**Background**

Technical colleges and company training centres teach machine vision together with robot handling. They need a complete SCARA vision training workstation: a bench with a four-axis SCARA arm, a belt conveyor, a camera and operator controls. Trainees program it to find dummy phones on the belt, pick them up and lay them in a tray.

**Goals**

- Pick phones from the belt while it runs at 150 mm/s or more, at whatever angle they lie, and place three in fixed positions.
- Reach at least 350 mm from the arm's main axis, and carry up to 4 kg for later exercises with other tools.
- Let trainees move the equipment on the bench and aim the camera with hand tools, without drilling.
- Give access to the control equipment from the front.

**Constraints**

- Volume: 150 stations a year.
- Space with the doors shut: 1,500 mm wide, 1,300 mm deep and 2,000 mm high. Work surface 700 to 900 mm above the floor.
- Mass: 200 kg at most.
- Dummy phone: 123.8 x 58.6 x 7.6 mm, corner radius 9 mm, about 110 g.
- Supplies: 220 V single phase from a 10 A socket, and air at 0.6 MPa through a 6 mm tube.
- Use: indoors, in classes of up to eight hours a day.
- Electrical equipment to IEC 60204-1. An emergency stop brings arm and belt to rest within one second and leaves the arm's drives without power. The main switch can be padlocked.
- Cost: a mid-priced product. Buyers compare it with other teaching equipment, but expect real industrial components.
- The maker builds automation and training equipment with a small team of fitters. Dedicated tooling must be kept to a few items that the volume can bear.

The designer's answer:

**What the exercise asks of the machine**

The phone weighs little; the 4 kg load sizes the arm. With 0.7 kg for shaft and tool, the lift carries 4.7 x 9.81 = 46 N. I estimate the forearm at 5.3 kg and the inner arm at 1.5 kg. Stretched out, the inertia about the shoulder is 4.7 x 0.4² + 5.3 x 0.3² + 1.5 x 0.11² = 1.25 kg·m², without the rotor.

**Design decisions**

1. **A slotted deck on a profile frame.** A drilled plate fixes the layout for good. Seven 6063-T6 planks give slots at 25 mm pitch, which take M6 hammer nuts anywhere. The bench is 1,200 x 1,110 mm with its deck at 800 mm. A welded frame would need a large fixture; sawn bars need only drilling jigs. A 40 x 8 mm diagonal braces each side frame.

2. **An arm 400 mm long, behind the belt.** The belt's centre line passes 265 mm in front of the shoulder. A 350 mm arm would cover ±229 mm of it; 400 mm covers ±300 mm. Links of 225 and 175 mm, with ±141° at the elbow, also fold in to 142 mm.

3. **A 200 mm riser under the arm.** With the arm's foot on the deck, the cup would rise only 89 mm above it. A conveyor lying on the deck has its belt at 54 mm, which leaves 27 mm above a phone, too little to pass the 82 mm measuring wheel. On the riser, a carried phone clears the wheel by 25 mm. The riser is a 150 x 5 mm steel tube between two plates. Four bolts pass through the deck into two 30 x 60 mm bearers, so the planks alone don't carry the arm. The price is that the riser can't be moved freely.

4. **Strain wave units at shoulder and elbow.** A planetary gearhead with 3 arcmin of play would let the tool wander 0.35 mm at 400 mm. Strain wave units avoid that, and their crossed roller bearings carry the links. With the flexspline held, a 50:1 unit gives 51:1, so 6,000 rpm becomes 706°/s.
   - Shoulder: 400 W motor, size 20 unit, 25 N·m rated and 56 peak. 56 / 1.25 = 45 rad/s².
   - Elbow: 150 W motor, size 17 unit, 16 N·m rated and 34 peak. The 4.7 kg at 0.175 m makes 0.14 kg·m². Its motor needs a stouter shaft than standard, a special order.

5. **One shaft for lift and roll.** A roll motor riding on a lift slide would add moving mass. Instead, a hollow 16 mm ball screw spline runs in two rotary nuts, and both 100 W motors stay in the forearm. The controller must turn the screw nut along with the roll to keep the height.
   - Lift: a 32 to 40 tooth belt and a 16 mm lead give 2π x 0.32 x 1.25 / 0.016 = 157 N before losses, 130 N rated, against 46 N. Speed is 1,280 mm/s and stroke 150 mm.
   - Roll: 13.3:1 on one belt with a 16-tooth driver needs a pulley 203 mm across, in a forearm 119 mm wide. Two stages, 16 to 60 and 18 to 64 teeth, fit. At the 7 N·m limit the second belt pulls 7 / 0.0306 = 229 N; at 20 N per mm, its 15 mm may take 300 N.
   - Only the lift can fall, so only it has a brake: 0.32 N·m, with a release button on the forearm. The brake locks the screw nut but not the roll. With the power off, the load still tries to screw the shaft down with 46 x 0.016 / 2π = 0.12 N·m, which only friction resists. A 4 kg load could sink onto a hand, so before release the roll needs a motor with a built-in spring-applied brake. That makes a motor of this size 30 to 40 mm longer, but only 30 mm is free between its plugs and the lamp above, and leads run there too. The cover and its top panel therefore have to be laid out anew, and higher.

6. **Sand castings for the arm, one mould for its cover.** A billet for the base would measure 140 x 197 x 173 mm and weigh 12.9 kg, most of it chips. A356 castings need patterns, a core box for the base, about 1.5° of draft and milled seats. The inner arm is 36 mm deep with 6 mm walls and a rib. At the lift's 390 N peak its pockets see about 130 N·m, or 130,000 x 24 / 120,000 = 26 MPa, which is low for A356. That sum leaves out the twist when the elbow is bent. The forearm cover has a well round the shaft, about 55 mm deep at its rear, that keeps fingers off the belts. Vacuum forming would thin such a narrow draw, so I accept one injection mould, in ABS with outer walls of about 2.5 mm.

7. **Measure the belt, not the motor.** A roller encoder misses belt slip. An 82 mm wheel with 1,000 lines gives 0.26 mm per line. Its spring adds 0.78 / 0.102 = 7.6 N to the arm's weight. The 44 mm drive roller at 80 rpm moves the belt at 184 mm/s. Both rollers are crowned 0.4 mm to centre the belt.

8. **Rails and nests that suit the phone.** Across its rounded corners a phone measures 131 mm; the rails stand 136 mm apart, so it lies at any angle. The tray's nests leave 1.1 mm at each end, and a 30° lead-in adds 1.4 mm. Phones stand 4.1 mm proud for fingers. The cup's 13.6 mm lip at 80 kPa of vacuum holds 11.6 N; a phone weighs 1.1 N. Sideways, the stretched arm with both joints at full speed throws it with 0.11 x (0.225 x 12.3² + 0.175 x 24.6²) = 15 N, but at a friction of 0.5 the cup holds only 0.5 x (11.6 - 1.1) = 5.2 N. The controller must therefore limit the speed with a phone, or the tool needs a larger cup.

9. **A fixed camera on a round pole.** A camera on the arm can't watch the belt during placing. A square profile would be stiffer, but clamps on a round tube turn to any angle. The 32 x 2 mm stainless tube gives 3 x 193,000 x 21,300 / 889³ = 17.6 N/mm at the boom. It can sway when the arm brakes, so pictures may need a short wait.

10. **Stop under control, then cut power.** Cutting power at once would let the unbraked arm coast. The safety relay first commands a stop: 706°/s is 12.3 rad/s, and the stretched arm's shoulder needs 12.3 / 45 = 0.27 s or, with the elbow at full speed the same way, (4.7 x 0.4 x 0.575 + 5.3 x 0.3 x 0.375) x 12.3 / 56 = 0.37 s, a little more with its rotor. After 0.5 s it drops two contactors in series and the brake's supply.

11. **Leads outside the joints.** The motors fill the joint centres, so a 34 mm conduit arches from base to forearm. Two 4 mm air tubes pass through the shaft's 11 mm bore. Grommets in the deck take the cables down to the cabinet, where the control equipment, apart from the main switch, is screwed or clipped to one floor plate behind a 710 x 630 mm opening. Air enters by 16 slots in that plate. With no way out above, warm air would gather under the deck, so 16 more slots of the same size, 120 x 8 mm, stand high in the rear panel.

**Making**

- Frame, deck and legs: 6063-T6 profile, sawn, drilled and tapped in jigs, anodised. Frame screw heads sink 9.5 mm.
- Panels: ABS sheet, routed. Brackets and most plates: laser-cut and, where needed, bent.
- Riser: welded S235. Its top is faced and reamed afterwards, because welding distorts it.
- Pulleys on the nuts, and the 60-tooth one on the intermediate shaft: sawn from toothed bar and turned, so no teeth are cut here.
- Clamps, blocks and tray: milled 6061-T6. Shafts: turned and ground C45.
- Bought: motors, reducers, screw spline, belts, controller, camera, monitor and switchgear.

**Assembly and service**

1. Build the rear frame with its panel, bearers and braces. Slide in the wired floor plate and side panels, then add deck, front frame and doors.
2. Build the shoulder drive as a unit, lower it into the base and add the inner arm.
3. Build the forearm aside. Loop each belt on slack, the lift belt before the brake closes the shaft's end. Tension on the ±2 mm slots, then lock.
4. Screw the forearm on from below; fit covers, collars and tool.
5. Bolt down riser, arm, conveyor, tray, pole and controls. Connect, test the stop circuit and calibrate.

The conveyor belt is to open at a pinned splice, so that it changes without dismantling; the model still shows a closed loop.

**Check against the brief**

- Belt speed: met, 184 mm/s. Picking on the move and placing: to be tested.
- Reach: met, 400 mm, outside the controller's keep-out zones round pole and monitor.
- Load of 4 kg: met for drive force and torque; the bearings' moment ratings and the inner arm's twist with the elbow bent are to be confirmed. Holding this load with the power off: missed, because the roll can turn; to be tested once it has its brake. The supplied cup is for phones only.
- Rearranging and aiming: met, except for the arm. There it is missed, because the riser needs new holes in the deck wherever else it stands. Question to the buyer, to be answered before release: may the arm stay in one place?
- Front access: met, though the controller's sockets are a long reach, 745 mm behind the front face.
- Volume and tooling: not shown. Jigs, patterns, a core box and one mould have to be priced per station at 150 a year, and the fitters' hours added up.
- Space: about 1,320 x 1,160 x 1,820 mm over monitor, handles and camera leads, without the guard called for below; to be confirmed with it. Deck height: met, 800 mm.
- Mass: 170 kg by estimate, which leaves 30 kg for the guard; the station is to be weighed with it.
- Supplies: air met, with a 6 mm inlet. For the 10 A socket, 1,100 / 220 = 5 A leaves out the drives' power factor and inrush, which have to be added from their data sheets.
- Emergency stop, IEC 60204-1 and daily duty: to be tested. Padlocked switch: not in the model yet, whose switch has no hole for a padlock; a lockable handle must be specified.
- Cost: not costed; parts and labour must be priced before release and compared with other teaching equipment.

Weak spots, which stay open:

- The shoulder buffers take only a slow overrun; at full speed the arm holds ½ x 1.25 x 12.3² = 95 J or, with the elbow at full speed the same way, ½ x (4.7 x 0.575² + 5.3 x 0.375²) x 12.3² = 174 J, so the controller's limits must stop it. Either these limits are safety-rated, or the buffers must grow to take that energy.
- Roll has no hard stop, and the bare shaft has no seal. It needs a stop just past ±360°, to spare the air tubes, and wipers at the nuts.
- The bench has no guard, and keyboard and monitor stand within the arm's reach. Before release the class needs a tested guard that leaves both outside, withstands the arm's blow with both joints at full speed and, when opened, stops arm and belt and lets the arm move only at 250 mm/s or less while an enabling switch is held. The model still lacks both this guard and the roll motor's brake.
- The cabinet has no fan; its temperature and the frame's sideways sway are to be tested.

design.py (build123d, millimetres) builds the pieces and their assembly, and ends with product, the parts list, where each made piece names the folder of its shop programs. Part 1 of 6:

FILE: design.py
"""SCARA vision training workstation: profile bench, four-axis SCARA arm, belt conveyor, camera pole and controls."""

import functools
import math
from collections import namedtuple
from itertools import accumulate

from build123d import *


UP, DOWN, LEFT, RIGHT, FRONT, BACK = (0, 0, 1), (0, 0, -1), (-1, 0, 0), (1, 0, 0), (0, -1, 0), (0, 1, 0)
SIDES = (-1, 1)
CENTRE = [(0, 0)]

# ---------------------------------------------------------------- fasteners
PITCH = {3: 0.5, 4: 0.7, 5: 0.8, 6: 1, 8: 1.25, 10: 1, 14: 1, 20: 1.5, 22: 1.5, 25: 1.5, 25.4: 0.8}
CLEAR = {3: 3.4, 4: 4.5, 5: 5.5, 6: 6.6, 8: 9}
HEAD = {3: 5.5, 4: 7, 5: 8.5, 6: 10, 8: 13}
RECESS = {3: 6, 4: 7.5, 5: 9, 6: 10.5}  # counterbores
KEY_AF = {3: 2.5, 4: 3, 5: 4, 6: 5, 8: 6}
LEAD_IN, TIGHT = 0.5, 0.01  # chamfer of every seat; interference of a bearing's ring
REAM_STOCK, REAM_RUN = 0.2, 1  # the drill before a reamer is so much smaller, and goes so much deeper
CLINCH_HOLE, UNION_HOLE = 5.4, 14.5  # self-clinching nut M4; bulkhead union M14 x 1 for tube 6

# ---------------------------------------------------------------- bench
BENCH_W, BENCH_D = 1200, 1110
DECK = 800  # deck above the floor
BAR = 30  # profile series 30, slot 8, for M6 hammer nuts
SLOT_W, SLOT_LIP, SLOT_ROOM, SLOT_NECK, SLOT_DEEP = 8.2, 2.1, 16.5, 4.6, 9
MOUTH_W, MOUTH_DEEP = 10.6, 0.7  # takes the cover strip
CORE = 5  # screw channel, tapped M6
SUNK = 9.5  # depth of the frame screws' seats
GRIP = BAR - SUNK
SPAN_X, SPAN_Y = BENCH_W - 2 * BAR, BENCH_D - 2 * BAR
POST_X, POST_Y, POST_R = (BENCH_W - BAR) / 2, (BENCH_D - BAR) / 2, 22
POST_Z, SILL_Z = 40, 95  # foot of the posts, middle of the bottom rails
RAIL_Z = DECK - BAR
SLOT_Z = (RAIL_Z - BAR / 2, RAIL_Z + BAR / 2)
BAY_Z0, BAY_Z1 = SILL_Z + BAR / 2, RAIL_Z - BAR
BAY_H, BAY_Z = BAY_Z1 - BAY_Z0, (BAY_Z0 + BAY_Z1) / 2
JAMB_X, EDGE_X = 370, (SPAN_X - BAR) / 2
UPRIGHT_X = (-EDGE_X, -JAMB_X, JAMB_X, EDGE_X)
DECK_BEARER_X, FLOOR_BEARER_X = 142, (140, 420)
BRACE_T, BRACE_W, BRACE_Y, BRACE_HOLES = 8, 40, 420, (-15, 15)  # a diagonal inside each side frame
PLANK_W, PLANK_PITCH, PLANK_WEB, PLANK_PORT = 150, 25, 2.2, 37.5
PLANK_Y = [k * PLANK_W for k in range(-3, 4)]
PLANK_SCREW_Y = [y + s * PLANK_PORT for y in PLANK_Y for s in SIDES]
GROMMET_D = 50
GROMMETS = [(71, -150), (-195, 40), (100, 485)]
POLE_PORT, CONSOLE_PORT, PORT_D = (-178, -337.5), (400, -362.5), 18  # cable holes in the deck
PANEL_T, PANEL_IN = 8, 8
INLET, AIR_INLET, PLUG_AT = (450, -200), (-195, -200), (450, 740)  # mains gland and air union in the rear panel, and the cord's plug
SWITCH_AT = (-400, 225)  # main switch in the right panel, 650 above the floor
GUSSET, GUSSET_T, GUSSET_HOLE = 30, 4, 18
FLOOR_W, FLOOR_T, FLOOR_Z = SPAN_X - 2 * BRACE_T - 4, 2, BAY_Z0 + 2
FLOOR_SCREWS = [(s * x, t * 500) for x in FLOOR_BEARER_X for s in SIDES for t in SIDES]
VENT, VENTS = (120, 8), [(s * 320, 120 + 30 * k) for s in SIDES for k in range(8)]  # slots in the floor
UPPER_VENTS = [(s * x, 185 + 30 * k) for s in SIDES for x in (160, 320) for k in range(4)]  # and high in the rear panel, from its middle
DOOR_W, DOOR_H, DOOR_T, DOOR_BAR, DOOR_GAP, CLEAT_L = 352, BAY_H - 4, 20, 30, 1.5, 55
HINGE_X, HINGE_T, HINGE_L, HINGE_HOLE, HINGE_DZ = JAMB_X - BAR / 2, 6, 50, 15, 222.5
HANDLE_H, HANDLE_HOLES = 38, [(-60, 0), (60, 0)]  # a pull in the middle of each free stile
CATCH_HOLES = [(-20, SLOT_Z[0]), (20, SLOT_Z[0])]
STRIKE = (16, BAY_Z1 - 18)

# ---------------------------------------------------------------- riser
RISER_Y, RISER_H, RISER_D, RISER_WALL, RISER_T = 200, 200, 150, 5, 12
RISER_FOOT, RISER_TOP, RISER_TOP_Y, RISER_TOP_T = (310, 310), (156, 214), 12, 11  # the top is faced after welding
RISER_SCREWS = [(0, s * 137.5) for s in SIDES]  # in the deck's slots
RISER_BOLTS = [(s * DECK_BEARER_X, y) for s in SIDES for _, y in RISER_SCREWS]  # through the deck into its bearers

# ---------------------------------------------------------------- arm; heights count from the underside of its foot
SHOULDER_Y = 185
ARM_1, ARM_2, STROKE = 225, 175, 150
SHOULDER_POSE, ELBOW_POSE, LIFT_POSE = 19, -89, 34
SHOULDER_RANGE, ELBOW_RANGE, ROLL_RANGE, OVERRUN = 132, 141, 360, 2.1  # OVERRUN: from the shoulder's range to its buffers
DRAFT = 1.5
FOOT_W, FOOT_Y, FOOT_T, FOOT_SEAT = 140, (-60, 90), 11, 10
FOOT_BOLTS = [(s * 60, y) for s in SIDES for y in (-45, 75)]  # 120 mm square, M8
FOOT_DOWELS, DOWEL_D, DOWEL_L, DOWEL_OUT = [(s * 60, 15) for s in SIDES], 6, 16, 6
BASE_W, BASE_FRONT, BASE_WALL, BASE_CORNER = 100, 52, 6, 36
BASE_REAR, BASE_TOP, BASE_CEILING, BASE_BACK_WALL = 135, 150, 134, 10
DRUM_D, DRUM_Z = 120, (128, 137, 173)
BASE_THROAT, BASE_WINDOW, BASE_PLATE_Z = 84, (76, 92), 78
BASE_PLATE, BASE_PLATE_T = (92, 124), 3
BASE_PLATE_SCREWS = [(s * 36, t * 51) for s in SIDES for t in SIDES]
BASE_SOCKETS, BASE_AIR, BASE_USER = [(-21, -27), (24, -27)], [(x, 4) for x in (-24, 0, 24)], (0, 21)
POWER_THREAD, SIGNAL_THREAD = 25, 20  # the two sockets differ in size, so that their plugs can't be swapped
BATTERY_AT, BATTERY_HOLES = (0, 36), [(-20, 0), (20, 0)]
BASE_CONDUIT, BASE_EARTH = (0, 100), (0, 8)
STOP_R, STOP_ANGLE, STOP_LUG_D, STOP_LUG_Z = 76, 153, 26, 153  # a lug under the arm meets a buffer on the base 2 degrees past the range
STOP_D, STOP_L, STOP_SLEEVE_D, STOP_SUNK = 24, 16, 14, 5  # the buffer, and its steel sleeve, which stands in the casting
ELBOW_STOP_R, BUFFER_D, BUFFER_L = 83, 12, 8
FLANGE_D, FLANGE_T, FLANGE_PCD, FLANGE_RIM, FLANGE_FLOOR = 110, 14, 100, 5, 12
INNER_Z, INNER_R, INNER_FLANK, INNER_WALL, INNER_POCKET = (176, 212), (57, 43), -1500, 6, (94, 178)
WEB_T, CAP_D, CAP_T = 8, 74, 2

# Strain wave units and servo motors to their catalogue sizes, but the elbow's motor is ordered with a stouter shaft
Reducer = namedtuple("Reducer", "size od pcd height out_d out_pcd length cup ring_in ring_out")
SHOULDER_GEAR = Reducer(20, 90, 84, 20, 70, 62, 29, 24.9, 38.8, 27.4)
ELBOW_GEAR = Reducer(17, 80, 74, 18, 60, 54, 26, 21.1, 32.5, 23.5)
RATIO, CORD, GENERATOR_HUB, WASHER_T, WASHER_PCD = 50, 1, 28, 3, 20
Servo = namedtuple("Servo", "watts frame length flange pilot pcd screw screws shaft reach key")
SHOULDER_SERVO = Servo(400, 60, 108, 7, 50, 70, 5, 4, 14, 30, 5)
ELBOW_SERVO = Servo(150, 40, 100, 6, 30, 46, 4, 2, 10, 27, 3)
QUILL_SERVO = Servo(100, 40, 76, 6, 30, 46, 4, 2, 8, 25, 0)
KEY_L = 12
GLAND_W, GLAND_DEEP = 2, 0.78  # step round a motor's pilot for its O-ring, which is squeezed 22%
SHOULDER_GEAR_Z = BASE_TOP + FLANGE_FLOOR
SHOULDER_OUT_Z = SHOULDER_GEAR_Z + SHOULDER_GEAR.length
ELBOW_GEAR_Z = 234
ELBOW_OUT_Z = ELBOW_GEAR_Z - ELBOW_GEAR.length

CHASSIS_Z, FORE_R, FORE_FLANK = (216, 236), (56, 50), 700
CHASSIS_FLOOR, HUB_D, HUB_TOP = 222, 90, 245
CHASSIS_POCKET = [(48, -34), (58, -51), (92, -49), (140, -38), (160, -26), (180, 0), (180, 33), (120, 35), (62, 37), (50, 22)]
NOSE_BOSS_D, NOSE_BOSS_Z, NOSE_SEAT_Z, NOSE_ROOM = 80, 207, 220, 66
PILLAR_D, PILLAR_TOP, IDLER_Z, PLATE_T = 10, 275, 250, 5
LIFT_PILLARS, ROLL_PILLARS, IDLER_PILLARS = [(38, -44), (104, -18)], [(41, -3), (79, 47.5)], [(78, 14), (137, 42)]
LIFT_PLATE = [(29, -51), (84, -48), (112, -26), (112, -11), (98, -11), (87, -1), (55, -1), (29, -37)]
ROLL_PLATE = [(33, -9), (47, -9), (53, 1), (78, 1), (78, 34), (87, 42), (87, 53), (70, 53), (33, 43)]
NUT_PILLAR_R, NUT_PILLAR_ANGLES, NUT_PLATE_D, NUT_PLATE_T = 39, (-95, -35, 35, 95), 89, 8
SLEEVE_D, SLEEVE_L = 6, 8  # dowel sleeves in the two outer pillars set the screw nut over the spline nut
TENSION = 2  # travel of the slotted plates, each way
COVER_WALL, COVER_TOP, COVER_BAND, COVER_DRAFT, COVER_GAP = 2.5, 413, 251, 1.2, 0.3
COVER_HOLE_D, COVER_WINDOW, COVER_WINDOW_X = 54, (118, 64), 31
WELL_Z, WELL_H, WELL_WALL = 295, 80, 1.8
GATE_AT, GATE_POCKET, GATE_POCKET_DEEP = (65, -60), (20, 10), 1  # the cover is gated under its far rim; a pocket in the chassis takes the vestige
COVER_SCREW_Z, COVER_SCREW_ANGLES, COVER_TOP_SCREWS = 243, (82.2, 91.6), [(97, 0), (-33, 0)]
# Half of the cover, nose to tail: the wall's bearing, the height of its crease, the turret's root and its top edge (None: on the wall)
COVER_ROWS = [
    (0, 298, (141, 0, 355), (116, 0)),
    (20, 299, (140.5, 8, 355), (115.5, 6.5)),
    (40, 304, (138, 16, 355), (114, 13)),
    (60, 311, (134.5, 24, 355), (111, 20)),
    (80, 319, (129, 31, 356), (106.5, 26)),
    (83, 335, (116, 41, 358), (96, 35)),
    (86, 351, (97, 48, 362), (81, 42.5)),
    (89, 363, (70, 53, 369), (59, 48.5)),
    (92, 372, (39, 54.5, 378), (33, 52)),
    (96, 380, None, None),
    (117, 383, None, None),
    (138, 385, None, None),
    (159, 386, None, None),
    (180, 386, None, None),
]
BRACKET_T, BRACKET_X, BRACKET_W, BRACKET_LEG_W = 3, (-42, -22, 104), 70, 44
BRACKET_TOP = COVER_TOP - COVER_WALL
BRACKET_SCREWS, FORE_EARTH = [(-28, s * 16) for s in SIDES], (0, 29)
FORE_CONDUIT, LAMP_AT, USER_AT, RELEASE_AT = (-5, 0), (72, 0), (46, 0), (59, -18)
FORE_AIR = [(28, y) for y in (-22, 0, 22)]
USER_BODY, USER_HOLE, USER_SCREWS = (27.5, 10.7), (28.5, 11.4), [(s * 16.65, 0) for s in SIDES]  # D-sub 15, shell DA, IEC 60807-3
BOARD, BOARD_T, BOARD_Z, BOARD_GAP = (42, 50), 1.6, 362, 4
BOARD_HOLES = [(s * 16.5, t * 20.5) for s in SIDES for t in SIDES]
CONDUIT_D, GLAND_H = 34, 31

# Ball screw spline 16 x 16 with two rotary nuts
SHAFT_D, SHAFT_BORE, SHAFT_Z, SHAFT_L, LEAD = 16, 11, 94, 350, 16
RING_D, RING_FLANGE_D, RING_FLANGE_T, RING_PCD, NUT_PCD = 48, 64, 6, 56, 26
SPLINE_NUT_D, SPLINE_NUT_Z, SCREW_NUT_D, SCREW_NUT_Z = 36, (180, 232), 32, (260, 300)
RING_SEAT_Z = PILLAR_TOP + NUT_PLATE_T
COLLAR_D, COLLAR_T, COLLAR_Z, SLIT = 30, 10, (122, 434), 2
NOSE_COVER_Z = 167
TOOL_Z, TOOL_D, TOOL_T, TOOL_HUB, TOOL_H, TOOL_PORT_R, CUP_H = 66, 52, 14, 32, 42, 21, 11
TOOL_FLAT, TOOL_FLAT_DEEP = (3, 13), 1  # from the shaft's end, inside the tool's hub

# Toothed belts 3GT, which may pull 20 N for each mm of width: teeth of the driving pulley, of the driven one and of the belt, and its width
Stage = namedtuple("Stage", "driver driven belt width")
LIFT_STAGE, ROLL_STAGE_1, ROLL_STAGE_2 = Stage(32, 40, 108, 9), Stage(16, 60, 78, 9), Stage(18, 64, 88, 15)
TOOTH, TOOTH_H, TOOTH_R, BELT_LAND, BELT_BACK = 3, 1.14, 0.85, 0.38, 0.9
FLANK_R, TIP_R, GROOVE_PLAY = 1.52, 0.25, 0.02
LIFT_BELT_Z, ROLL_BELT_1_Z, ROLL_BELT_2_Z = 254.5, 268, 239.5
LIFT_ANGLE, ROLL_ANGLE_1, ROLL_ANGLE_2 = 12, -2, -18  # from driver to driven
PULLEY_PLAY, PULLEY_RIM, PULLEY_HUB, PULLEY_HUB_D, PULLEY_KEY = 1.3, 1.2, 6.5, 18, 3
SPLINE_PULLEY_T, SCREW_PULLEY_T, PULLEY_SPIGOT = 17, 12, 1
IDLER_D, IDLER_H, IDLER_EAR_T, IDLER_LIP, IDLER_BORE_D, SHIM_T = 28, 21, 7, 1, 18, 1
BRAKE_Z, BRAKE_D, BRAKE_H, BRAKE_FLANGE, BRAKE_PCD, BRAKE_FLANGE_T = 244, 36, 19, 50, 43, 4.5
SMALL_BEARING, ROLLER_BEARING = (8, 12.5, 22, 7), (12, 17.1, 28, 8)  # 608 and 6001: bore, inner ring, outside, width

# ---------------------------------------------------------------- conveyor; y counts from its middle, z from the rollers' axes
CONVEYOR_Y, CONVEYOR_Z, TRACK = -80, 950, 166  # a phone lies between the rails at any angle
RAIL_X, DRIVE_X, IDLER_X, IDLER_BLOCK_L = (-293, 287), 317, -350, 95
LEG_X, FOOT_PLATE_T, FOOT_PLATE_BOLTS = (-258, 237), 8, [(0, -32.5), (0, 42.5)]
ROLLER_D, ROLLER_L, BAND_W, BAND_T, JOURNAL_D = 44, 131, 125, 2, 12
CROWN = 0.4  # each roller's outer thirds taper by this on the radius, which keeps the belt in the middle
BLOCK_GRIP, AXLE_SLOT, AXLE_L, TENSION_SEAT = 53, 41, TRACK + 26, 6
BED_T, BED_DEEP, BED_END, BED_SCREW_X = 2, 43, 305, (-180, 170)  # it reaches under the measuring wheel, and its flanges end above the belt's lower run
MOTOR_SPACER, MOTOR_PLATE_T, MOTOR_PLATE_HOLES, GEARMOTOR_PCD = 36, 4, [(s * 23, t * 23) for s in SIDES for t in SIDES], 35
STOP_BAR_X, STOP_BAR_W, STOP_BAR_T, STOP_BAR_DROP = 237, 20, 5, 4  # its middle hangs 2 above the belt
WHEEL_D, WHEEL_HUB, WHEEL_W, WHEEL_X, WHEEL_Y = 82, 48, 14, 302, -7
WHEEL_Z = ROLLER_D / 2 + BAND_T + WHEEL_D / 2 - 0.1  # the tyre gives a little under the spring
PIVOT_X, PIVOT_POST, WHEEL_ARM_Y, WHEEL_ARM_T = 200, (24, 30, 54), 20, 4
WHEEL_ARM_W, WHEEL_ARM_TAIL, PIVOT_D, PIVOT_JOURNAL, PIVOT_PLAY = 30, 20, 16, 10, 0.3
Pin = namedtuple("Pin", "at d length")
ARM_PIN, POST_PIN, POST_PIN_DEEP = Pin((20, 0), 4, 12), Pin((-7, -23), 6, 60), 9  # from the pivot; each takes a leg of the spring
SPRING_WIRE, SPRING_R, SPRING_PITCH, SPRING_COILS, SPRING_LEGS, SPRING_FREE = 2.5, 10.5, 3.2, 12, (24, 20), 90  # 0.78 N m: with the arm's weight, 10 N on the belt
PHONE = (58.6, 123.8, 7.6)
PHONES_X, PHONES_Y, SPARE_PHONE = (-212, -127, -49), 2, (234, -425)

# ---------------------------------------------------------------- tray and air units
TRAY_AT, TRAY, TRAY_TOP, NEST, NEST_PITCH = (-268, 170), (160, 222, 12), 970, (126, 61, 3.5), 74
NEST_LEAD, NEST_SLOPE = 2.5, 30  # depth of the nests' lead-in, and its angle from upright
SHELF_T, SHELF_TOP, SHELF_L, SHELF_X = 3, 950, 100, (-82, 76)
SHELF_SCREWS = [(s * BAR / 2, SHELF_TOP - 40) for s in SIDES]
REGULATOR_AT, VALVE_AT, EJECTOR_AT = (51, 160), (14, 155), (-44, 160)

# ---------------------------------------------------------------- camera pole; z counts from the deck
POLE_AT, POLE_D, POLE_L, TUBE_WALL, TUBE_PLAY = (-238, -350), 32, 1000, 2, 0.2
POLE_FOOT, POLE_BOSS, POLE_SEAT, POLE_BOLT_R = (96, 10), (56, 72), 12, 37.5
CLAMP_LEFT, CLAMP_W, CLAMP_H, PINCH, CLAMP_SLIT = 27, 48, 42, 21.5, 1.5
LIGHT_CLAMP_Z, LIGHT_CLAMP_L, BOOM_CLAMP_Z, BOOM_CLAMP_L = 659, 60, 961, 90
BOOM_X, BOOM_D, BOOM_Y, BOOM_PLAY = 38, 20, (-60, 255), 0.1
RELIEF_WALL = 4.5  # the clamp's metal between its relief cut and the boom, and under the cut
CAMERA_PLATE, CAMERA_PLATE_TOP, CAMERA, CAMERA_Z = (40, 98, 10), 25, (29, 42), -79  # heights from the boom
CAMERA_SCREWS = [(0, -44), (-10, -64), (10, -64)]
LIGHT, LIGHT_AT, LIGHT_BRACKET_T = (196, 32, 32), (-50, 66, 703), 3
LIGHT_CLAMP_SCREWS = [(25, -8), (25, 8)]
TIES_Z, TIES_Y, TIE_W = (115, 403, 463, 718, 812, 918), (130, 195), 4
LOOP_TIE, TUBE_TIE = (6.6, 6.6, 10.2), (5, 5, 5.4)  # each binds two leads: the room for each, and how far apart they lie

# ---------------------------------------------------------------- controls
BOX_AT, BOX, BOX_WALL, BOX_NOTCH, BOX_SHEET = (75.5, -437.5), (174, 144, 92), 3, (13, 14), 2
BOX_PORTS = [(s * x, z) for s in SIDES for x, z in ((82, 81), (69, 5))]
BOX_BOLTS, BOX_GLAND = [(-45, 0), (45, 0)], (0, 35)
LID_Z = BOX[2] - 2.3
BUTTON_HOLE = 22.3  # 22 mm control devices, IEC 60947-5
BUTTON_NECK = [(0, -16), (10.5, -16), (11, -15), (11, -13), (10.5, -13), (10.5, -10), (11, -10)]  # the contacts clip into its groove
BUTTONS = [(x, y) for y in (-28, 29) for x in (-45, 0, 45)]
CONSOLE_AT, CONSOLE_W, CONSOLE_D, CONSOLE_T = (392.5, -510), 253, 162, 1.5
CONSOLE_Z, CONSOLE_SLOPE = (8, 80, 193), 40
CONSOLE_RUN = (CONSOLE_Z[2] - CONSOLE_Z[1]) / math.tan(math.radians(CONSOLE_SLOPE))
CONSOLE_FOOT, CONSOLE_BOLT_Y, CONSOLE_SCREW_Y, CONSOLE_SCREW_Z = (30, 154, 20), (22.5, 122.5), (45, 140), 14
PANEL, PANEL_BODY, PANEL_SCREEN, PANEL_UP = (204, 146, 6), (182, 124, 30), (154, 86), 96  # 7 inch touch panel
PANEL_SCREWS = [(s * 96, t * 67) for s in SIDES for t in SIDES]
MONITOR, MONITOR_AT, MONITOR_TURN, MONITOR_TILT = (375, 310, 45), (531, 289, 1172), 11, 9
VIDEO_LEAD, FERRITE, FERRITE_DROP = (-70, 22), (16, 7.5, 26), 44  # the ferrite sleeve hangs on the lead, below the monitor's edge
VESA = [(s * 50, t * 50) for s in SIDES for t in SIDES]  # VESA 100
STAND_AT, STAND_ELBOW, STAND_BOLTS = (402, 375), (-52, 0, 275), [(0, -37.5), (0, 37.5)]
KEYBOARD, KEYBOARD_AT = (146, 440, 14), (364, -42)

# ---------------------------------------------------------------- in the cabinet
Unit = namedtuple("Unit", "size at sockets")
CONTROLLER = Unit((330, 260, 150), (-90, 80), 11)
COMPUTER = Unit((200, 180, 70), (-150, -250), 5)
SUPPLY = Unit((159, 97, 30), (200, -250), 3)
EAR_W, EAR_T = 16, 2
DIN_AT, DIN_L, DIN_SCREWS = (0, -440), 700, [(x, 0) for x in (-340, 0, 340)]  # top hat rail 35 x 7.5, EN 60715, just behind the doors
WAY, TERMINAL_Z, MODULE_H, MODULE_GAP = 8, 50, 75, 2
MODULES = {  # widths, from right to left; all are finger-safe, IP20
    "Earth terminals": 5 * WAY, "Breaker": 36, "Mains terminals": 5 * WAY, "Computer outlet": 45, "Monitor outlet": 45, "Contactor": 45, "Second contactor": 45,
    "Safety relay": 45, "Supply terminals": 5 * WAY, "Signal terminals": 8 * WAY, "PLC": 100, "Conveyor drive": 45, "Light dimmer": 45,
}
MODULE_X = {name: DIN_AT[0] + DIN_L / 2 - 18 - end + MODULES[name] / 2 for name, end in zip(MODULES, accumulate(width + MODULE_GAP for width in MODULES.values()))}
EARTH_AT = (360, -300)


# ================================================================ helpers
def polar(radius, angle, about=(0, 0)):
    return about[0] + radius * math.cos(math.radians(angle)), about[1] + radius * math.sin(math.radians(angle))


def circle_of(pcd, count, start=0, about=(0, 0)):
    return [polar(pcd / 2, start + k * 360 / count, about) for k in range(count)]


def shifted(points, by):
    return [(x + by[0], y + by[1]) for x, y in points]


def corners(size, inset):
    return [(s * (size[0] / 2 - inset), t * (size[1] / 2 - inset)) for s in SIDES for t in SIDES]


def spots(pairs, level, way=UP, along=None):
    """Places on a face that looks along way: level is the coordinate along that axis, pairs are the other two."""
    axis = [abs(v) for v in way].index(1)
    return [Plane((*pair[:axis], level, *pair[axis:]), along or (BACK if axis == 0 else RIGHT), way).location for pair in pairs]


def sunk(places, depth):
    return [place * Pos(0, 0, -depth) for place in places]


def within(frames, places):
    return [frame * place for frame in frames for place in places]


def axis_of(place):
    return Plane(place).z_dir


Bore = namedtuple("Bore", "kind d depth at way through")
bores = []


def piece(make):
    """Builds a piece once, and keeps its table of holes with it."""

    @functools.cache
    @functools.wraps(make)
    def built(*sizes):
        bores.clear()
        shape = make(*sizes)
        shape.holes = tuple(bores)
        return shape

    return built


def note(kind, d, depth, places, through=False):
    bores.extend(Bore(kind, d, depth, tuple(p.position), tuple(axis_of(p)), through) for p in places)


def boss(d, height, places, mode=Mode.ADD):
    with Locations(*places):
        Cylinder(d / 2, abs(height), align=(Align.CENTER, Align.CENTER, Align.MIN if height > 0 else Align.MAX), mode=mode)


def block(x, y, z, mode=Mode.ADD):
    with Locations((min(x), min(y), min(z))):
        Box(abs(x[1] - x[0]), abs(y[1] - y[0]), abs(z[1] - z[0]), align=Align.MIN, mode=mode)


def span(size):
    return -size / 2, size / 2


def drill(d, depth, places):
    """A through hole."""
    boss(d, -depth, places, Mode.SUBTRACT)
    note("drill", d, depth, places, True)


def spotface(d, depth, places):
    """A flat-bottomed hole."""
    boss(d, -depth, places, Mode.SUBTRACT)
    note("flat", d, depth, places)


def counterbore(m, seat, depth, places):
    spotface(RECESS[m], seat, places)
    drill(CLEAR[m], depth, places)


def cone(d, places):
    with Locations(*places):
        Cone(0, d / 2, d / 2, align=(Align.CENTER, Align.CENTER, Align.MAX), mode=Mode.SUBTRACT)
    note("cone", d, d / 2, places)


def countersink(m, depth, places):
    cone(2.24 * m + 0.06, places)
    drill(CLEAR[m], depth, places)


def tap(m, depth, places, through=False):
    boss(m, -depth, places, Mode.SUBTRACT)
    if not through:
        boss(round(m - PITCH[m], 1), -depth - 2 * PITCH[m], places, Mode.SUBTRACT)
    note("tap", m, depth, places, through)


def ream(d, depth, places, through=False):
    """A hole H7 for a dowel or a journal."""
    boss(d, -depth, places, Mode.SUBTRACT)
    if not through:
        boss(round(d - REAM_STOCK, 1), -depth - REAM_RUN, places, Mode.SUBTRACT)
    note("ream", d, depth, places, through)


def seat(d, depth, places, through=False):
    """A bore H7 with its lead-in."""
    boss(d, -depth, places, Mode.SUBTRACT)
    with Locations(*places):
        Cone(d / 2, d / 2 + LEAD_IN, LEAD_IN, align=(Align.CENTER, Align.CENTER, Align.MAX), mode=Mode.SUBTRACT)
    note("seat", d, depth, places, through)


def outline(points, radius=0, on=Plane.XY):
    with BuildSketch(on) as sketch:
        turn = sum(a[0] * b[1] - a[1] * b[0] for a, b in zip(points, [*points[1:], points[0]]))
        Polygon(*(points if turn > 0 else points[::-1]), align=None)
        if radius:
            fillet(sketch.vertices(), radius)
    return sketch.sketch


def rounded(width, height, radius, at=CENTRE, on=Plane.XY):
    with BuildSketch(on) as sketch:
        with Locations(*at):
            RectangleRounded(width, height, radius)
    return sketch.sketch


def slots(length, width, at, on=Plane.XY, rotation=0):
    with BuildSketch(on) as sketch:
        with Locations(*at):
            SlotOverall(length, width, rotation=rotation)
    return sketch.sketch


def hexagon(across, z):
    return outline(circle_of(across / math.cos(math.pi / 6), 6), on=Plane.XY.offset(z))


def turned(profile, mode=Mode.ADD):
    """Revolves (radius, z) points about z."""
    revolve(outline(profile, on=Plane.XZ), Axis.Z, mode=mode)


def sleeve(od, bore, z0, z1, edge=0.3):
    """The profile of a ring with its four edges broken."""
    r, R = bore / 2, od / 2
    return [(r + edge, z0), (R - edge, z0), (R, z0 + edge), (R, z1 - edge), (R - edge, z1), (r + edge, z1), (r, z1 - edge), (r, z0 + edge)]


def folded(line, thickness, radius, on):
    """The section of a bent sheet: line is its outside, and the metal lies to the left of it."""
    points = [Vector(p) for p in line]
    normals = [(b - a).normalized().rotate(Axis.Z, 90) for a, b in zip(points, points[1:])]
    mitres = [normals[0], *((a + b) / (1 + a.dot(b)) for a, b in zip(normals, normals[1:])), normals[-1]]
    inside = [p + m * thickness for p, m in zip(points, mitres)]
    with BuildSketch(on) as sketch:
        with BuildLine():
            FilletPolyline(*points, radius=radius + thickness)
            FilletPolyline(*inside, radius=radius)
            Line(points[0], inside[0])
            Line(points[-1], inside[-1])
        make_face()
    return sketch.sketch


# ================================================================ standard parts
@functools.cache
def make_screw(standard):
    kind, size = standard.split()
    m, length = map(int, size[1:].split("x"))
    tip = [(0, -length), (0.39 * m, -length), (m / 2, 0.12 * m - length)]
    r = HEAD[m] / 2
    top, across, head = {
        "ISO4762": (m, KEY_AF[m], [(m / 2, 0), (r, 0), (r, 0.9 * m), (r - 0.1 * m, m)]),
        "ISO7380": (0.55 * m, 0.65 * m, [(m / 2, 0), (r + 0.1, 0), (r + 0.1, 0.08 * m), (0.85 * r, 0.3 * m), (0.42 * m, 0.55 * m)]),
        "ISO10642": (0, 0.65 * m, [(m / 2, -0.62 * m), (1.12 * m, 0)]),
        "ISO4026": (0, m / 2, [(m / 2, 0)]),
    }[kind]
    with BuildPart() as screw:
        turned([*tip, *head, (0, top)])
        extrude(hexagon(across, top), -0.4 * m, mode=Mode.SUBTRACT)
    return screw.part


def tube(od, wall, length):
    with BuildPart() as ring:
        with BuildSketch():
            Circle(od / 2)
            Circle(od / 2 - wall, mode=Mode.SUBTRACT)
        extrude(amount=length)
    return ring.part


@piece
def make_ring(od, bore, height):
    return tube(od, (od - bore) / 2, height)


@piece
def make_hammer_nut():
    with BuildPart() as nut:
        extrude(outline([(-8, 0), (-8, -2.4), (-6.2, -4.2), (6.2, -4.2), (8, -2.4), (8, 0)], on=Plane.YZ), 3.9, both=True)
        with BuildSketch() as plan:
            Rectangle(7.8, 16)
            fillet([v for v in plan.vertices() if v.X * v.Y > 0], 3.5)
        extrude(amount=-4.2, mode=Mode.INTERSECT)
        with BuildSketch() as neck:
            Rectangle(7.8, 7.8)
            fillet([v for v in neck.vertices() if v.X * v.Y > 0], 3.5)
        extrude(amount=1.3)
        tap(6, 5.5, spots(CENTRE, 1.3), True)
    return nut.part


@piece
def make_lock_nut(m, across, height):
    with BuildPart() as nut:
        extrude(hexagon(across, 0), -height)
        tap(m, height, spots(CENTRE, 0), True)
    return nut.part


@piece
def make_clinch_nut():
    """M4; its body stands on z = 0."""
    with BuildPart() as nut:
        boss(7.9, 2, spots(CENTRE, 0))
        boss(CLINCH_HOLE, -0.9, spots(CENTRE, 0))
        tap(4, 2.9, spots(CENTRE, 2), True)
    return nut.part


@piece
def make_dowel(d, length):
    r, edge = d / 2, d / 10
    with BuildPart() as dowel:
        turned([(0, 0), (r - edge, 0), (r, edge), (r, length - edge), (r - edge, length), (0, length)])
    return dowel.part


@piece
def make_o_ring(radius):
    with BuildPart() as ring:
        Torus(radius, CORD / 2)
    return ring.part


@piece
def make_key(width):
    with BuildPart() as key:
        extrude(slots(KEY_L, width, CENTRE, Plane.YZ, 90), width)
    return key.part


def make_inner_ring(bearing):
    return make_ring(bearing[1], bearing[0], bearing[3])


def make_outer_ring(bearing):
    return make_ring(bearing[2], bearing[1] + 0.06, bearing[3])


# ================================================================ bench
def t_slot(at, angle):
    """A slot 8 whose mouth is at a point and looks along the angle."""
    floor = SLOT_ROOM / 2 - (SLOT_DEEP - SLOT_NECK)
    half = [(1, MOUTH_W / 2), (-MOUTH_DEEP, MOUTH_W / 2), (-MOUTH_DEEP, SLOT_W / 2), (-SLOT_LIP, SLOT_W / 2), (-SLOT_LIP, SLOT_ROOM / 2), (-SLOT_NECK, SLOT_ROOM / 2), (-SLOT_DEEP, floor)]
    return Pos(*at) * Rot(0, 0, angle) * outline(half + [(u, -v) for u, v in half[::-1]])


@functools.cache
def section_30():
    grooves = [t_slot(polar(BAR / 2, a), a) for a in (0, 90, 180, 270)]
    with BuildSketch() as section:
        RectangleRounded(BAR, BAR, 2)
        add(grooves, mode=Mode.SUBTRACT)
        Circle(CORE / 2, mode=Mode.SUBTRACT)
    return section.sketch


@functools.cache
def section_60():
    grooves = [t_slot((s * BAR / 2, t * BAR / 2), 90 - 90 * s) for s in SIDES for t in SIDES] + [t_slot((0, t * BAR), 90 * t) for t in SIDES]
    quarter = [(12.8, 4.5), (9.5, 4.5), (5, 9)]
    half = quarter + [(-x, y) for x, y in quarter[::-1]]
    void = outline(half + [(-x, -y) for x, y in half])
    with BuildSketch() as section:
        RectangleRounded(BAR, 2 * BAR, 2)
        add([*grooves, void], mode=Mode.SUBTRACT)
        with Locations((0, -BAR / 2), (0, BAR / 2)):
            Circle(CORE / 2, mode=Mode.SUBTRACT)
    return section.sketch


@functools.cache
def section_post():
    grooves = [t_slot(polar(BAR / 2, a), a) for a in (180, 270)]
    void = outline([(-4, 6.5), (2.5, 6.5), (6.5, 2.5), (6.5, -4), (12, -9), (12, -3), (7.5, 7.5), (-3, 12), (-9, 12)])
    with BuildSketch() as section:
        Rectangle(BAR, BAR)
        fillet(section.vertices().sort_by(lambda v: v.X + v.Y)[-1], POST_R)
        add([*grooves, void], mode=Mode.SUBTRACT)
        Circle(6.8 / 2, mode=Mode.SUBTRACT)
    return section.sketch


@functools.cache
def section_plank():
    count = PLANK_W // PLANK_PITCH
    grooves = [t_slot(((k - (count - 1) / 2) * PLANK_PITCH, BAR / 2), 90) for k in range(count)]
    side, skin = (PLANK_PITCH - PLANK_WEB) / 2, BAR / 2 - PLANK_WEB
    half = [(side, -skin), (side, 3.8), (7.5, 3.8), (2, 9.4), (2, skin)]
    cell = outline(half + [(-x, y) for x, y in half[::-1]])
    with BuildSketch() as voids:
        with GridLocations(PLANK_PITCH, 0, count - 1, 1):
            add(cell)
        with Locations(*[(s * (PLANK_W / 2 - 6.8), (3.8 - skin) / 2) for s in SIDES]):
            Rectangle(9.2, skin + 3.8)
        with Locations((-PLANK_PORT, 0), (PLANK_PORT, 0)):
            RegularPolygon(CORE / 2 + 3, 8, major_radius=False, rotation=22.5, mode=Mode.SUBTRACT)
    with BuildSketch() as section:
        RectangleRounded(PLANK_W, BAR, 1)
        add([*grooves, voids.sketch], mode=Mode.SUBTRACT)
        with Locations((-PLANK_PORT, 0), (PLANK_PORT, 0)):
            Circle(CORE / 2, mode=Mode.SUBTRACT)
    return section.sketch


@functools.cache
def section_door():
    """Across the door's depth from its face, and inward from its edge; the ledge carries the infill."""
    bar = outline([(0, 0), (DOOR_T, 0), (DOOR_T, DOOR_BAR), (PANEL_T + 3, DOOR_BAR), (PANEL_T + 3, DOOR_BAR + 10), (PANEL_T, DOOR_BAR + 10), (PANEL_T, DOOR_BAR), (0, DOOR_BAR)])
    with BuildSketch() as section:
        add(bar)
        with Locations((11.25, DOOR_BAR / 2)):
            RectangleRounded(11.5, DOOR_BAR - 6, 1, mode=Mode.SUBTRACT)
    return section.sketch


def bar(section, length, cores=(), depth=17):
    """A length of profile along x, its screw channels tapped M6 at both ends."""
    extrude(Plane.YZ * section, length / 2, both=True)
    for way in (LEFT, RIGHT) if cores else ():
        tap(6, depth, spots(cores, way[0] * length / 2, way))


CORES_60 = [(0, -BAR / 2), (0, BAR / 2)]


def corner_post(way):
    with BuildPart() as post:
        extrude(section_post(), DECK - POST_Z)
        counterbore(6, SUNK, BAR, spots([(0, z - POST_Z) for z in (SILL_Z, *SLOT_Z)], BAR / 2, way))
        tap(8, 30, spots(CENTRE, 0, DOWN))
    return post.part


@piece
def make_left_post():
    return corner_post(RIGHT)


@piece
def make_right_post():
    return corner_post(BACK)


@piece
def make_top_rail():
    with BuildPart() as rail:
        bar(section_60(), SPAN_X, CORES_60, 11.2)
        counterbore(6, SUNK, BAR, spots([(s * DECK_BEARER_X, -BAR / 2) for s in SIDES], -BAR / 2, FRONT))  # under the strips
        counterbore(6, SUNK, 2 * BAR, spots([(x, 0) for x in UPRIGHT_X], BAR))
    return rail.part


@piece
def make_bottom_rail():
    with BuildPart() as rail:
        bar(section_30(), SPAN_X, CENTRE, 11.2)
        counterbore(6, SUNK, BAR, spots([(s * x, 0) for x in FLOOR_BEARER_X for s in SIDES], -BAR / 2, FRONT))
        counterbore(6, SUNK, BAR, spots([(x, 0) for x in UPRIGHT_X], -BAR / 2, DOWN))
    return rail.part


@piece
def make_side_rail():
    with BuildPart() as rail:
        bar(section_60(), SPAN_Y)
        counterbore(6, SUNK, BAR, spots([(y, BAR / 2) for y in PLANK_SCREW_Y], -BAR / 2, FRONT))
    return rail.part


@piece
def make_cross_bar():
    with BuildPart() as cross:
        bar(section_30(), SPAN_Y, CENTRE)
    return cross.part


@piece
def make_deck_bearer():
    with BuildPart() as bearer:
        bar(section_60(), SPAN_Y, CORES_60[1:])
    return bearer.part


BRACE_RISE = SLOT_Z[0] - SILL_Z
BRACE_SEATS = spots([(s * BRACE_Y + y, -s * BRACE_RISE / 2) for s in SIDES for y in BRACE_HOLES], BRACE_T)


@piece
def make_side_brace():
    """From the bottom bar's slot to the side rail's; its ends are cut level, just inside the bars' edges."""
    slope, end = math.atan2(BRACE_RISE, 2 * BRACE_Y), (BRACE_RISE + BAR) / 2 - 1
    with BuildPart() as brace:
        extrude(outline([(s * end / math.tan(slope) + t * BRACE_W / 2 / math.sin(slope), -s * end) for s, t in ((-1, -1), (-1, 1), (1, 1), (1, -1))], 5), BRACE_T)
        drill(CLEAR[6], BRACE_T, BRACE_SEATS)
    return brace.part


@piece
def make_upright():
    with BuildPart() as upright:
        bar(section_30(), BAY_H, CENTRE)
    return upright.part


def deck_plank(y, d=0, ports=()):
    with BuildPart() as plank:
        bar(section_plank(), SPAN_X, [(-PLANK_PORT, 0), (PLANK_PORT, 0)])
        if ports:
            drill(d, BAR, spots(shifted(ports, (0, -y)), BAR / 2))
        bolts = [p for p in shifted(RISER_BOLTS, (0, RISER_Y - y)) if abs(p[1]) < PLANK_W / 2]
        if bolts:
            drill(CLEAR[6], BAR - SLOT_DEEP, spots(bolts, BAR / 2 - SLOT_DEEP))
    return plank.part


@piece
def make_deck_plank():
    return deck_plank(PLANK_Y[0])


@piece
def make_riser_plank():
    return deck_plank(PLANK_Y[5])


@piece
def make_pole_plank():
    return deck_plank(PLANK_Y[1], PORT_D, [POLE_PORT, CONSOLE_PORT])


@piece
def make_front_grommet_plank():
    return deck_plank(PLANK_Y[2], GROMMET_D, GROMMETS[:1])


@piece
def make_middle_grommet_plank():
    return deck_plank(PLANK_Y[3], GROMMET_D, GROMMETS[1:2])


@piece
def make_rear_grommet_plank():
    return deck_plank(PLANK_Y[6], GROMMET_D, GROMMETS[2:])


def infill(width, height, ports=(), vents=()):
    with BuildPart() as panel:
        extrude(rounded(width, height, 1), PANEL_T)
        for d, port in ports:
            drill(d, PANEL_T, spots([port], PANEL_T))
        if vents:
            extrude(slots(*VENT, vents), PANEL_T, mode=Mode.SUBTRACT)
    return panel.part


@piece
def make_front_panel():
    return infill(EDGE_X - JAMB_X - BAR + 2 * PANEL_IN, BAY_H + 2 * PANEL_IN)


@piece
def make_side_panel():
    return infill(SPAN_Y + 2 * PANEL_IN, BAY_H + 2 * PANEL_IN)


@piece
def make_switch_panel():
    return infill(SPAN_Y + 2 * PANEL_IN, BAY_H + 2 * PANEL_IN, [(BUTTON_HOLE, SWITCH_AT)])


@piece
def make_rear_panel():
    return infill(SPAN_X + 2 * PANEL_IN, BAY_H + 2 * PANEL_IN, [(20.5, INLET), (UNION_HOLE, AIR_INLET)], UPPER_VENTS)


@piece
def make_door_infill():
    return infill(DOOR_W - 2 * DOOR_BAR - 1.6, DOOR_H - 2 * DOOR_BAR - 1.6)


def door_bar(length, holes=(), handle=()):
    with BuildPart() as mitred:
        bar(section_door(), length)
        extrude(outline([(-length / 2, 0), (length / 2, 0), (length / 2 - 50, 50), (50 - length / 2, 50)], on=Plane.XZ), 2 * DOOR_T, both=True, mode=Mode.INTERSECT)
        if holes:
            tap(5, 5.5, spots(holes, 0, FRONT), True)
        if handle:
            drill(CLEAR[6], DOOR_T, spots(handle, 0, FRONT))
    return mitred.part


@piece
def make_door_rail():
    return door_bar(DOOR_W)


@piece
def make_door_stile():
    return door_bar(DOOR_H, handle=shifted(HANDLE_HOLES, (0, DOOR_BAR / 2)))


@piece
def make_hinge_stile():
    return door_bar(DOOR_H, [(s * HINGE_DZ + t * HINGE_HOLE, DOOR_GAP + DOOR_W - HINGE_X + HINGE_HOLE) for s in SIDES for t in SIDES])


@piece
def make_corner_cleat():
    """About the outer corner of a door; its legs lie in the bars' chambers"""
    near, far = 4, DOOR_BAR - 4
    with BuildPart() as cleat:
        extrude(outline([(near, near), (CLEAT_L, near), (CLEAT_L, far), (far, far), (far, CLEAT_L), (near, CLEAT_L)], on=Plane.XZ.offset(-5.55)), 11.4, dir=BACK)
    return cleat.part


def hinge_holes(side):
    return spots([(side * HINGE_HOLE, t * HINGE_HOLE) for t in SIDES], 0, FRONT, UP)


@piece
def make_hinge_leaf(side):
    """About the hinge's axis; the frame's leaf (1) has the outer knuckles and the pin, the door's (-1) the middle one."""
    middle = HINGE_L / 5
    with BuildPart() as leaf:
        extrude(rounded(HINGE_L, HINGE_L, 4, on=Plane.XZ), -HINGE_T)
        block((side * 5.8, -side * HINGE_L), span(20), span(HINGE_L), Mode.SUBTRACT)
        for z0, z1 in [(-HINGE_L / 2, -middle), (middle, HINGE_L / 2)] if side > 0 else [(0.05 - middle, middle - 0.05)]:
            boss(11, z1 - z0, spots(CENTRE, z0))
            block((0, side * 6), (0, HINGE_T), (z0, z1))
        boss(5 if side > 0 else 5.08, HINGE_L, spots(CENTRE, -HINGE_L / 2), Mode.ADD if side > 0 else Mode.SUBTRACT)
        countersink(6 if side > 0 else 5, HINGE_T, hinge_holes(side))
    return leaf.part


@piece
def make_door_handle():
    length, leg = HANDLE_HOLES[1][0] - HANDLE_HOLES[0][0], 18
    with BuildPart() as handle:
        extrude(rounded(length + leg, 2 * HANDLE_H, 16, on=Plane.XZ), leg / 2, both=True)
        extrude(rounded(length - leg, 2 * HANDLE_H - leg, 8, on=Plane.XZ), leg / 2, both=True, mode=Mode.SUBTRACT)
        block(span(2 * length), span(leg), (-HANDLE_H, 0), Mode.SUBTRACT)
        fillet([e for e in handle.edges() if abs(e.center().Y) > leg / 2 - 0.01 and e.center().Z > 1], 3)
        tap(6, 12, spots(HANDLE_HOLES, 0, DOWN))
    return handle.part


@piece
def make_door_catch():
    with BuildPart() as catch:
        block(span(60), (0, 4), (-45, 10))
        block(span(60), (DOOR_T + 1 - BAR, 0), (-45, -22))
        drill(CLEAR[6], 4, spots([(x, 0) for x, _ in CATCH_HOLES], 4, BACK))
    return catch.part


@piece
def make_strike_plate():
    with BuildPart() as strike:
        extrude(rounded(22, 22, 2), 1)
    return strike.part


@piece
def make_slot_strip(length):
    half = [(5.25, 0), (5.25, -MOUTH_DEEP), (4.05, -MOUTH_DEEP), (4.05, -SLOT_LIP), (4.5, -SLOT_LIP), (3.7, -3.3), (3.25, -3.3), (3.25, -MOUTH_DEEP)]
    with BuildPart() as strip:
        extrude(outline(half + [(-u, v) for u, v in half[::-1]], on=Plane.YZ), length / 2, both=True)
    return strip.part


@piece
def make_post_cap():
    with BuildPart() as cap:
        with BuildSketch() as plan:
            Rectangle(BAR, BAR)
            fillet(plan.vertices().sort_by(lambda v: v.X + v.Y)[-1], POST_R)
        extrude(amount=4)
        fillet(cap.edges().group_by(Axis.Z)[-1], 1.5)
        boss(6.84, -9, spots(CENTRE, 0))
    return cap.part


@piece
def make_levelling_foot():
    with BuildPart() as foot:
        turned([(0, 0), (20, 0), (20, 3.6), (10, 10), (8.5, 12), (3.5, 12), (3.5, 16), (4, 16), (4, 60), (3.3, 61), (0, 61)])
        extrude(hexagon(10, 16), 5)
    return foot.part


GUSSET_SEATS = spots([(GUSSET_HOLE, 0)], GUSSET_T, BACK) + spots([(GUSSET_HOLE, 0)], GUSSET_T, RIGHT)


@piece
def make_gusset():
    with BuildPart() as gusset:
        extrude(outline([(0, 0), (GUSSET, 0), (GUSSET, GUSSET_T), (GUSSET_T, GUSSET), (0, GUSSET)]), 13, both=True)
        block((GUSSET_T, GUSSET), (GUSSET_T, GUSSET), span(21), Mode.SUBTRACT)
        drill(CLEAR[6], GUSSET_T, GUSSET_SEATS)
    return gusset.part


def barbed(d, wall):
    """The skirt of a bush that snaps under the deck."""
    r = d / 2 - 0.1
    return [(r, 0), (r, -BAR), (r + 0.6, -BAR), (r - 0.4, -BAR - 3), (r - wall, -BAR - 3)]


@piece
def make_grommet():
    r = GROMMET_D / 2
    with BuildPart() as grommet:
        turned([(0, 3), (r + 7, 3), (r + 10, 1), (r + 10, 0), *barbed(GROMMET_D, 1.4), (r - 1.5, 1), (0, 1)])
        extrude(rounded(34, 28, 9), 3, mode=Mode.SUBTRACT)
    return grommet.part


@piece
def make_cable_bush():
    r = PORT_D / 2
    with BuildPart() as bush:
        turned([(r + 1.5, 0.8), (r + 1.5, 0), *barbed(PORT_D, 1), (r - 1.1, 0.8)])
    return bush.part


@piece
def make_cable_gland():
    with BuildPart() as gland:
        turned([(5, -15), (10, -15), (10, 0), (11, 0), (11, 16), (7, 22), (5, 22)])
        extrude(hexagon(24, 0) - Face(Wire.make_circle(10)), 5)
    return gland.part


@piece
def make_mains_plug():
    with BuildPart() as plug:
        extrude(rounded(34, 36, 8, [(0, 18)]), 28)
        for x, z in ((-7, 10), (7, 10), (0, 20)):
            block((x - 0.75, x + 0.75), (36, 54), (z - 3, z + 3))
    return plug.part


SWITCH_NECK = PANEL_T - 2  # so much longer than a push button's


@piece
def make_main_switch():
    """Its front plate lies on z = 0; the neck takes the nut and, behind it, the contacts."""
    with BuildPart() as switch:
        extrude(rounded(48, 48, 4), 4)
        turned([*[(r, z - SWITCH_NECK) for r, z in BUTTON_NECK], (11, 0), (0, 0)])
        boss(36, 8, spots(CENTRE, 4))
        extrude(rounded(10, 34, 4, on=Plane.XY.offset(12)), 14)
    return switch.part


def ear_holes(unit):
    return corners((unit.size[0] + EAR_W, unit.size[1] - 40), 0)


UNIT_SCREWS = [p for unit in (CONTROLLER, COMPUTER, SUPPLY) for p in shifted(ear_holes(unit), unit.at)]
NUTTED = UNIT_SCREWS + shifted(DIN_SCREWS, DIN_AT) + [EARTH_AT]  # nuts are clinched under the sheet, so that each screw is turned from above

@piece
def make_floor_plate():
    with BuildPart() as floor:
        extrude(rounded(FLOOR_W, SPAN_Y - 4, 5), FLOOR_T)
        drill(CLEAR[6], FLOOR_T, spots(FLOOR_SCREWS, FLOOR_T))
        drill(CLINCH_HOLE, FLOOR_T, spots(NUTTED, FLOOR_T))
        extrude(slots(*VENT, VENTS), FLOOR_T, mode=Mode.SUBTRACT)
    return floor.part


@piece
def make_cabinet_unit(unit):
    """A bought unit in a vented case, with a row of sockets on top and a mounting ear at each side."""
    w, d, h = unit.size
    with BuildPart() as case:
        extrude(rounded(w, d, 4), h)
        extrude(rounded(w + 2 * EAR_W, d - 20, 4), EAR_T)
        extrude(slots(w - 40, 3, [(0, z) for z in range(10, h - 6, 12)], Plane.XZ.offset(d / 2)), -2, mode=Mode.SUBTRACT)
        extrude(rounded(18, 14, 2, unit_sockets(unit), Plane.XY.offset(h)), 10)
        drill(CLEAR[4], EAR_T, spots(ear_holes(unit), EAR_T))
    return case.part


def unit_sockets(unit):
    return [(unit.size[0] * ((k + 1) / (unit.sockets + 1) - 0.5), unit.size[1] / 2 - 20) for k in range(unit.sockets)]


@piece
def make_din_rail():
    half = [(13.5, 0), (13.5, 6.5), (17.5, 6.5), (17.5, 7.5), (12.5, 7.5), (12.5, 1)]
    with BuildPart() as rail:
        extrude(outline(half + [(-y, z) for y, z in half[::-1]], on=Plane.YZ), DIN_L / 2, both=True)
        drill(CLEAR[4], 1, spots(DIN_SCREWS, 1))
    return rail.part


def rail_body(width, nose=()):
    half = [(17.5, 7.5), (17.5, 6.5), (16.8, 6.5), (17.5, 3), (43, 3), (43, TERMINAL_Z), *nose]
    extrude(outline(half + [(-y, z) for y, z in half[::-1]], on=Plane.YZ), width / 2, both=True)


@piece
def make_rail_module(width):
    with BuildPart() as module:
        rail_body(width, [(23, TERMINAL_Z), (23, MODULE_H)])
    return module.part


def ways_of(width):
    return [(k + 0.5) * WAY - width / 2 for k in range(width // WAY)]


@piece
def make_terminal_row(width):
    """Feed-through terminals side by side, with a sunk screw for each wire."""
    with BuildPart() as row:
        rail_body(width)
        boss(4.5, -6, spots([(x, s * 20) for x in ways_of(width) for s in SIDES], TERMINAL_Z), Mode.SUBTRACT)
        for x in ways_of(width)[1:]:
            block((x - WAY / 2 - 0.25, x - WAY / 2 + 0.25), span(86), (TERMINAL_Z - 1, TERMINAL_Z), Mode.SUBTRACT)
    return row.part


# ================================================================ riser
@piece
def make_riser_foot():
    with BuildPart() as foot:
        extrude(rounded(*RISER_FOOT, 15), RISER_T)
        drill(CLEAR[6], RISER_T, spots(RISER_BOLTS + RISER_SCREWS, RISER_T))
        drill(60, RISER_T, spots(CENTRE, RISER_T))  # vents the weldment
    return foot.part


@piece
def make_riser_tube():
    return tube(RISER_D, RISER_WALL, RISER_H - RISER_T - RISER_TOP_T)


@piece
def make_riser_top():
    with BuildPart() as top:
        extrude(rounded(*RISER_TOP, 6, [(0, RISER_TOP_Y)]), RISER_TOP_T)
        tap(8, RISER_TOP_T, spots(shifted(FOOT_BOLTS, (0, SHOULDER_Y - RISER_Y)), RISER_TOP_T), True)
        ream(DOWEL_D - 2 * TIGHT, RISER_TOP_T, spots(shifted(FOOT_DOWELS, (0, SHOULDER_Y - RISER_Y)), RISER_TOP_T), True)
    return top.part


# ================================================================ arm: castings and covers
def flank_centre(radii, length, flank):
    """The centre of the arc that joins a link's two round ends; a negative flank is hollow."""
    a, b = (flank - r for r in radii)
    x = (a * a - b * b + length * length) / (2 * length)
    return Vector(x, -math.copysign(math.sqrt(a * a - x * x), flank))


def link_plan(radii, length, flank, z, inset=0):
    centre, ends = flank_centre(radii, length, flank), (Vector(0, 0), Vector(length, 0))
    on_flank = lambda point: centre + (point - centre).normalized() * abs(flank - inset)
    a, m, b = on_flank(ends[0]), on_flank(ends[1] / 2), on_flank(ends[1])
    other = lambda p: (p.X, -p.Y)
    with BuildSketch(Plane.XY.offset(z)) as plan:
        with BuildLine():
            ThreePointArc(a, (inset - radii[0], 0), other(a))
            ThreePointArc(other(a), other(m), other(b))
            ThreePointArc(other(b), (length + radii[1] - inset, 0), b)
            ThreePointArc(b, m, a)
        make_face()
    return plan.sketch


def base_plan(inset, rear, z):
    """Flat sides and a crowned front."""
    half, front = BASE_W / 2 - inset, BASE_FRONT - inset
    with BuildSketch(Plane.XY.offset(z)) as plan:
        with BuildLine():
            Polyline((-half, 10 - front), (-half, rear), (half, rear), (half, 10 - front))
            ThreePointArc((half, 10 - front), (0, -front), (-half, 10 - front))
        make_face()
        fillet(plan.vertices().group_by(Axis.Y)[0], BASE_CORNER - inset)
    return plan.sketch


def base_outside(stock=0):
    """The base as cast, parted on x = 0; stock stands on the faces that are milled."""
    rise = FOOT_W / 2 * math.tan(math.radians(DRAFT))
    with BuildPart() as base:
        extrude(outline([(-FOOT_W / 2, -stock), (FOOT_W / 2, -stock), (FOOT_W / 2, FOOT_T), (0, FOOT_T + rise), (-FOOT_W / 2, FOOT_T)], on=Plane.XZ), 2 * BASE_REAR, both=True)
        with BuildSketch(Plane.XY.offset(-stock)) as foot:
            Polygon((-FOOT_W / 2, FOOT_Y[0]), (0, FOOT_Y[0] - rise), (FOOT_W / 2, FOOT_Y[0]), (FOOT_W / 2, FOOT_Y[1]), (0, FOOT_Y[1] + rise), (-FOOT_W / 2, FOOT_Y[1]), align=None)
            fillet([v for v in foot.vertices() if abs(v.X) > 1], 10)
        extrude(amount=2 * FOOT_T, mode=Mode.INTERSECT)
        extrude(base_plan(0, BASE_REAR + stock, -stock), BASE_TOP + 2 * stock, dir=UP)
        turned([(0, DRUM_Z[0] - 4), (BASE_W / 2 - 4, DRUM_Z[0] - 4), (DRUM_D / 2, DRUM_Z[1]), (DRUM_D / 2, DRUM_Z[2] + stock), (0, DRUM_Z[2] + stock)])
        on_foot = lambda e: FOOT_T - 1.5 < e.center().Z < FOOT_T + 1.5 and e.bounding_box().size.Z < 3
        fillet([e for e in base.edges() if on_foot(e) and 1 < abs(e.center().X) < BASE_W / 2 + 0.01 and FOOT_Y[0] + 3 < e.center().Y < FOOT_Y[1] - 3], 3)
    return base.part


def base_room(reach=1):
    """The core: the motor's room, open below, above and at the rear."""
    with BuildPart() as room:
        extrude(base_plan(BASE_WALL, BASE_REAR - BASE_BACK_WALL, -reach), BASE_CEILING + reach, dir=UP)
        fillet(room.edges().group_by(Axis.Y)[-1].filter_by(Axis.Z), 5)
        fillet(room.edges().group_by(Axis.Z)[-1], 3)
        boss(BASE_THROAT, DRUM_Z[2] + reach - BASE_CEILING + 5, spots(CENTRE, BASE_CEILING - 5))
        extrude(rounded(*BASE_WINDOW, 6, [(0, BASE_PLATE_Z)], Plane.XZ.offset(BASE_BACK_WALL + 1 - BASE_REAR)), -BASE_BACK_WALL - 1 - reach)
    return room.part


FLANGE_SCREWS = circle_of(FLANGE_PCD, 8, 22.5)
BASE_STOPS = [polar(STOP_R, -90 + s * STOP_ANGLE) for s in SIDES]


@piece
def make_base():
    outside, room = base_outside(), base_room()
    with BuildPart() as base:
        add(outside)
        add(room, mode=Mode.SUBTRACT)
        seat(FLANGE_D, DRUM_Z[2] - BASE_TOP, spots(CENTRE, DRUM_Z[2]))
        tap(4, 8.5, spots(FLANGE_SCREWS, BASE_TOP))
        spotface(STOP_SLEEVE_D, STOP_SUNK, spots(BASE_STOPS, BASE_TOP))
        tap(8, BASE_TOP - STOP_SUNK - BASE_CEILING, spots(BASE_STOPS, BASE_TOP - STOP_SUNK), True)
        tap(25, BASE_TOP - BASE_CEILING, spots([BASE_CONDUIT], BASE_TOP), True)
        tap(4, BASE_BACK_WALL, spots(shifted(BASE_PLATE_SCREWS, (0, BASE_PLATE_Z)) + [BASE_EARTH], BASE_REAR, BACK), True)
        spotface(17, 3, spots(FOOT_BOLTS, FOOT_SEAT + 3))
        drill(CLEAR[8], FOOT_SEAT, spots(FOOT_BOLTS, 0, DOWN))
        ream(DOWEL_D + 2 * TIGHT, DOWEL_OUT + 1, spots(FOOT_DOWELS, 0, DOWN))
    return base.part
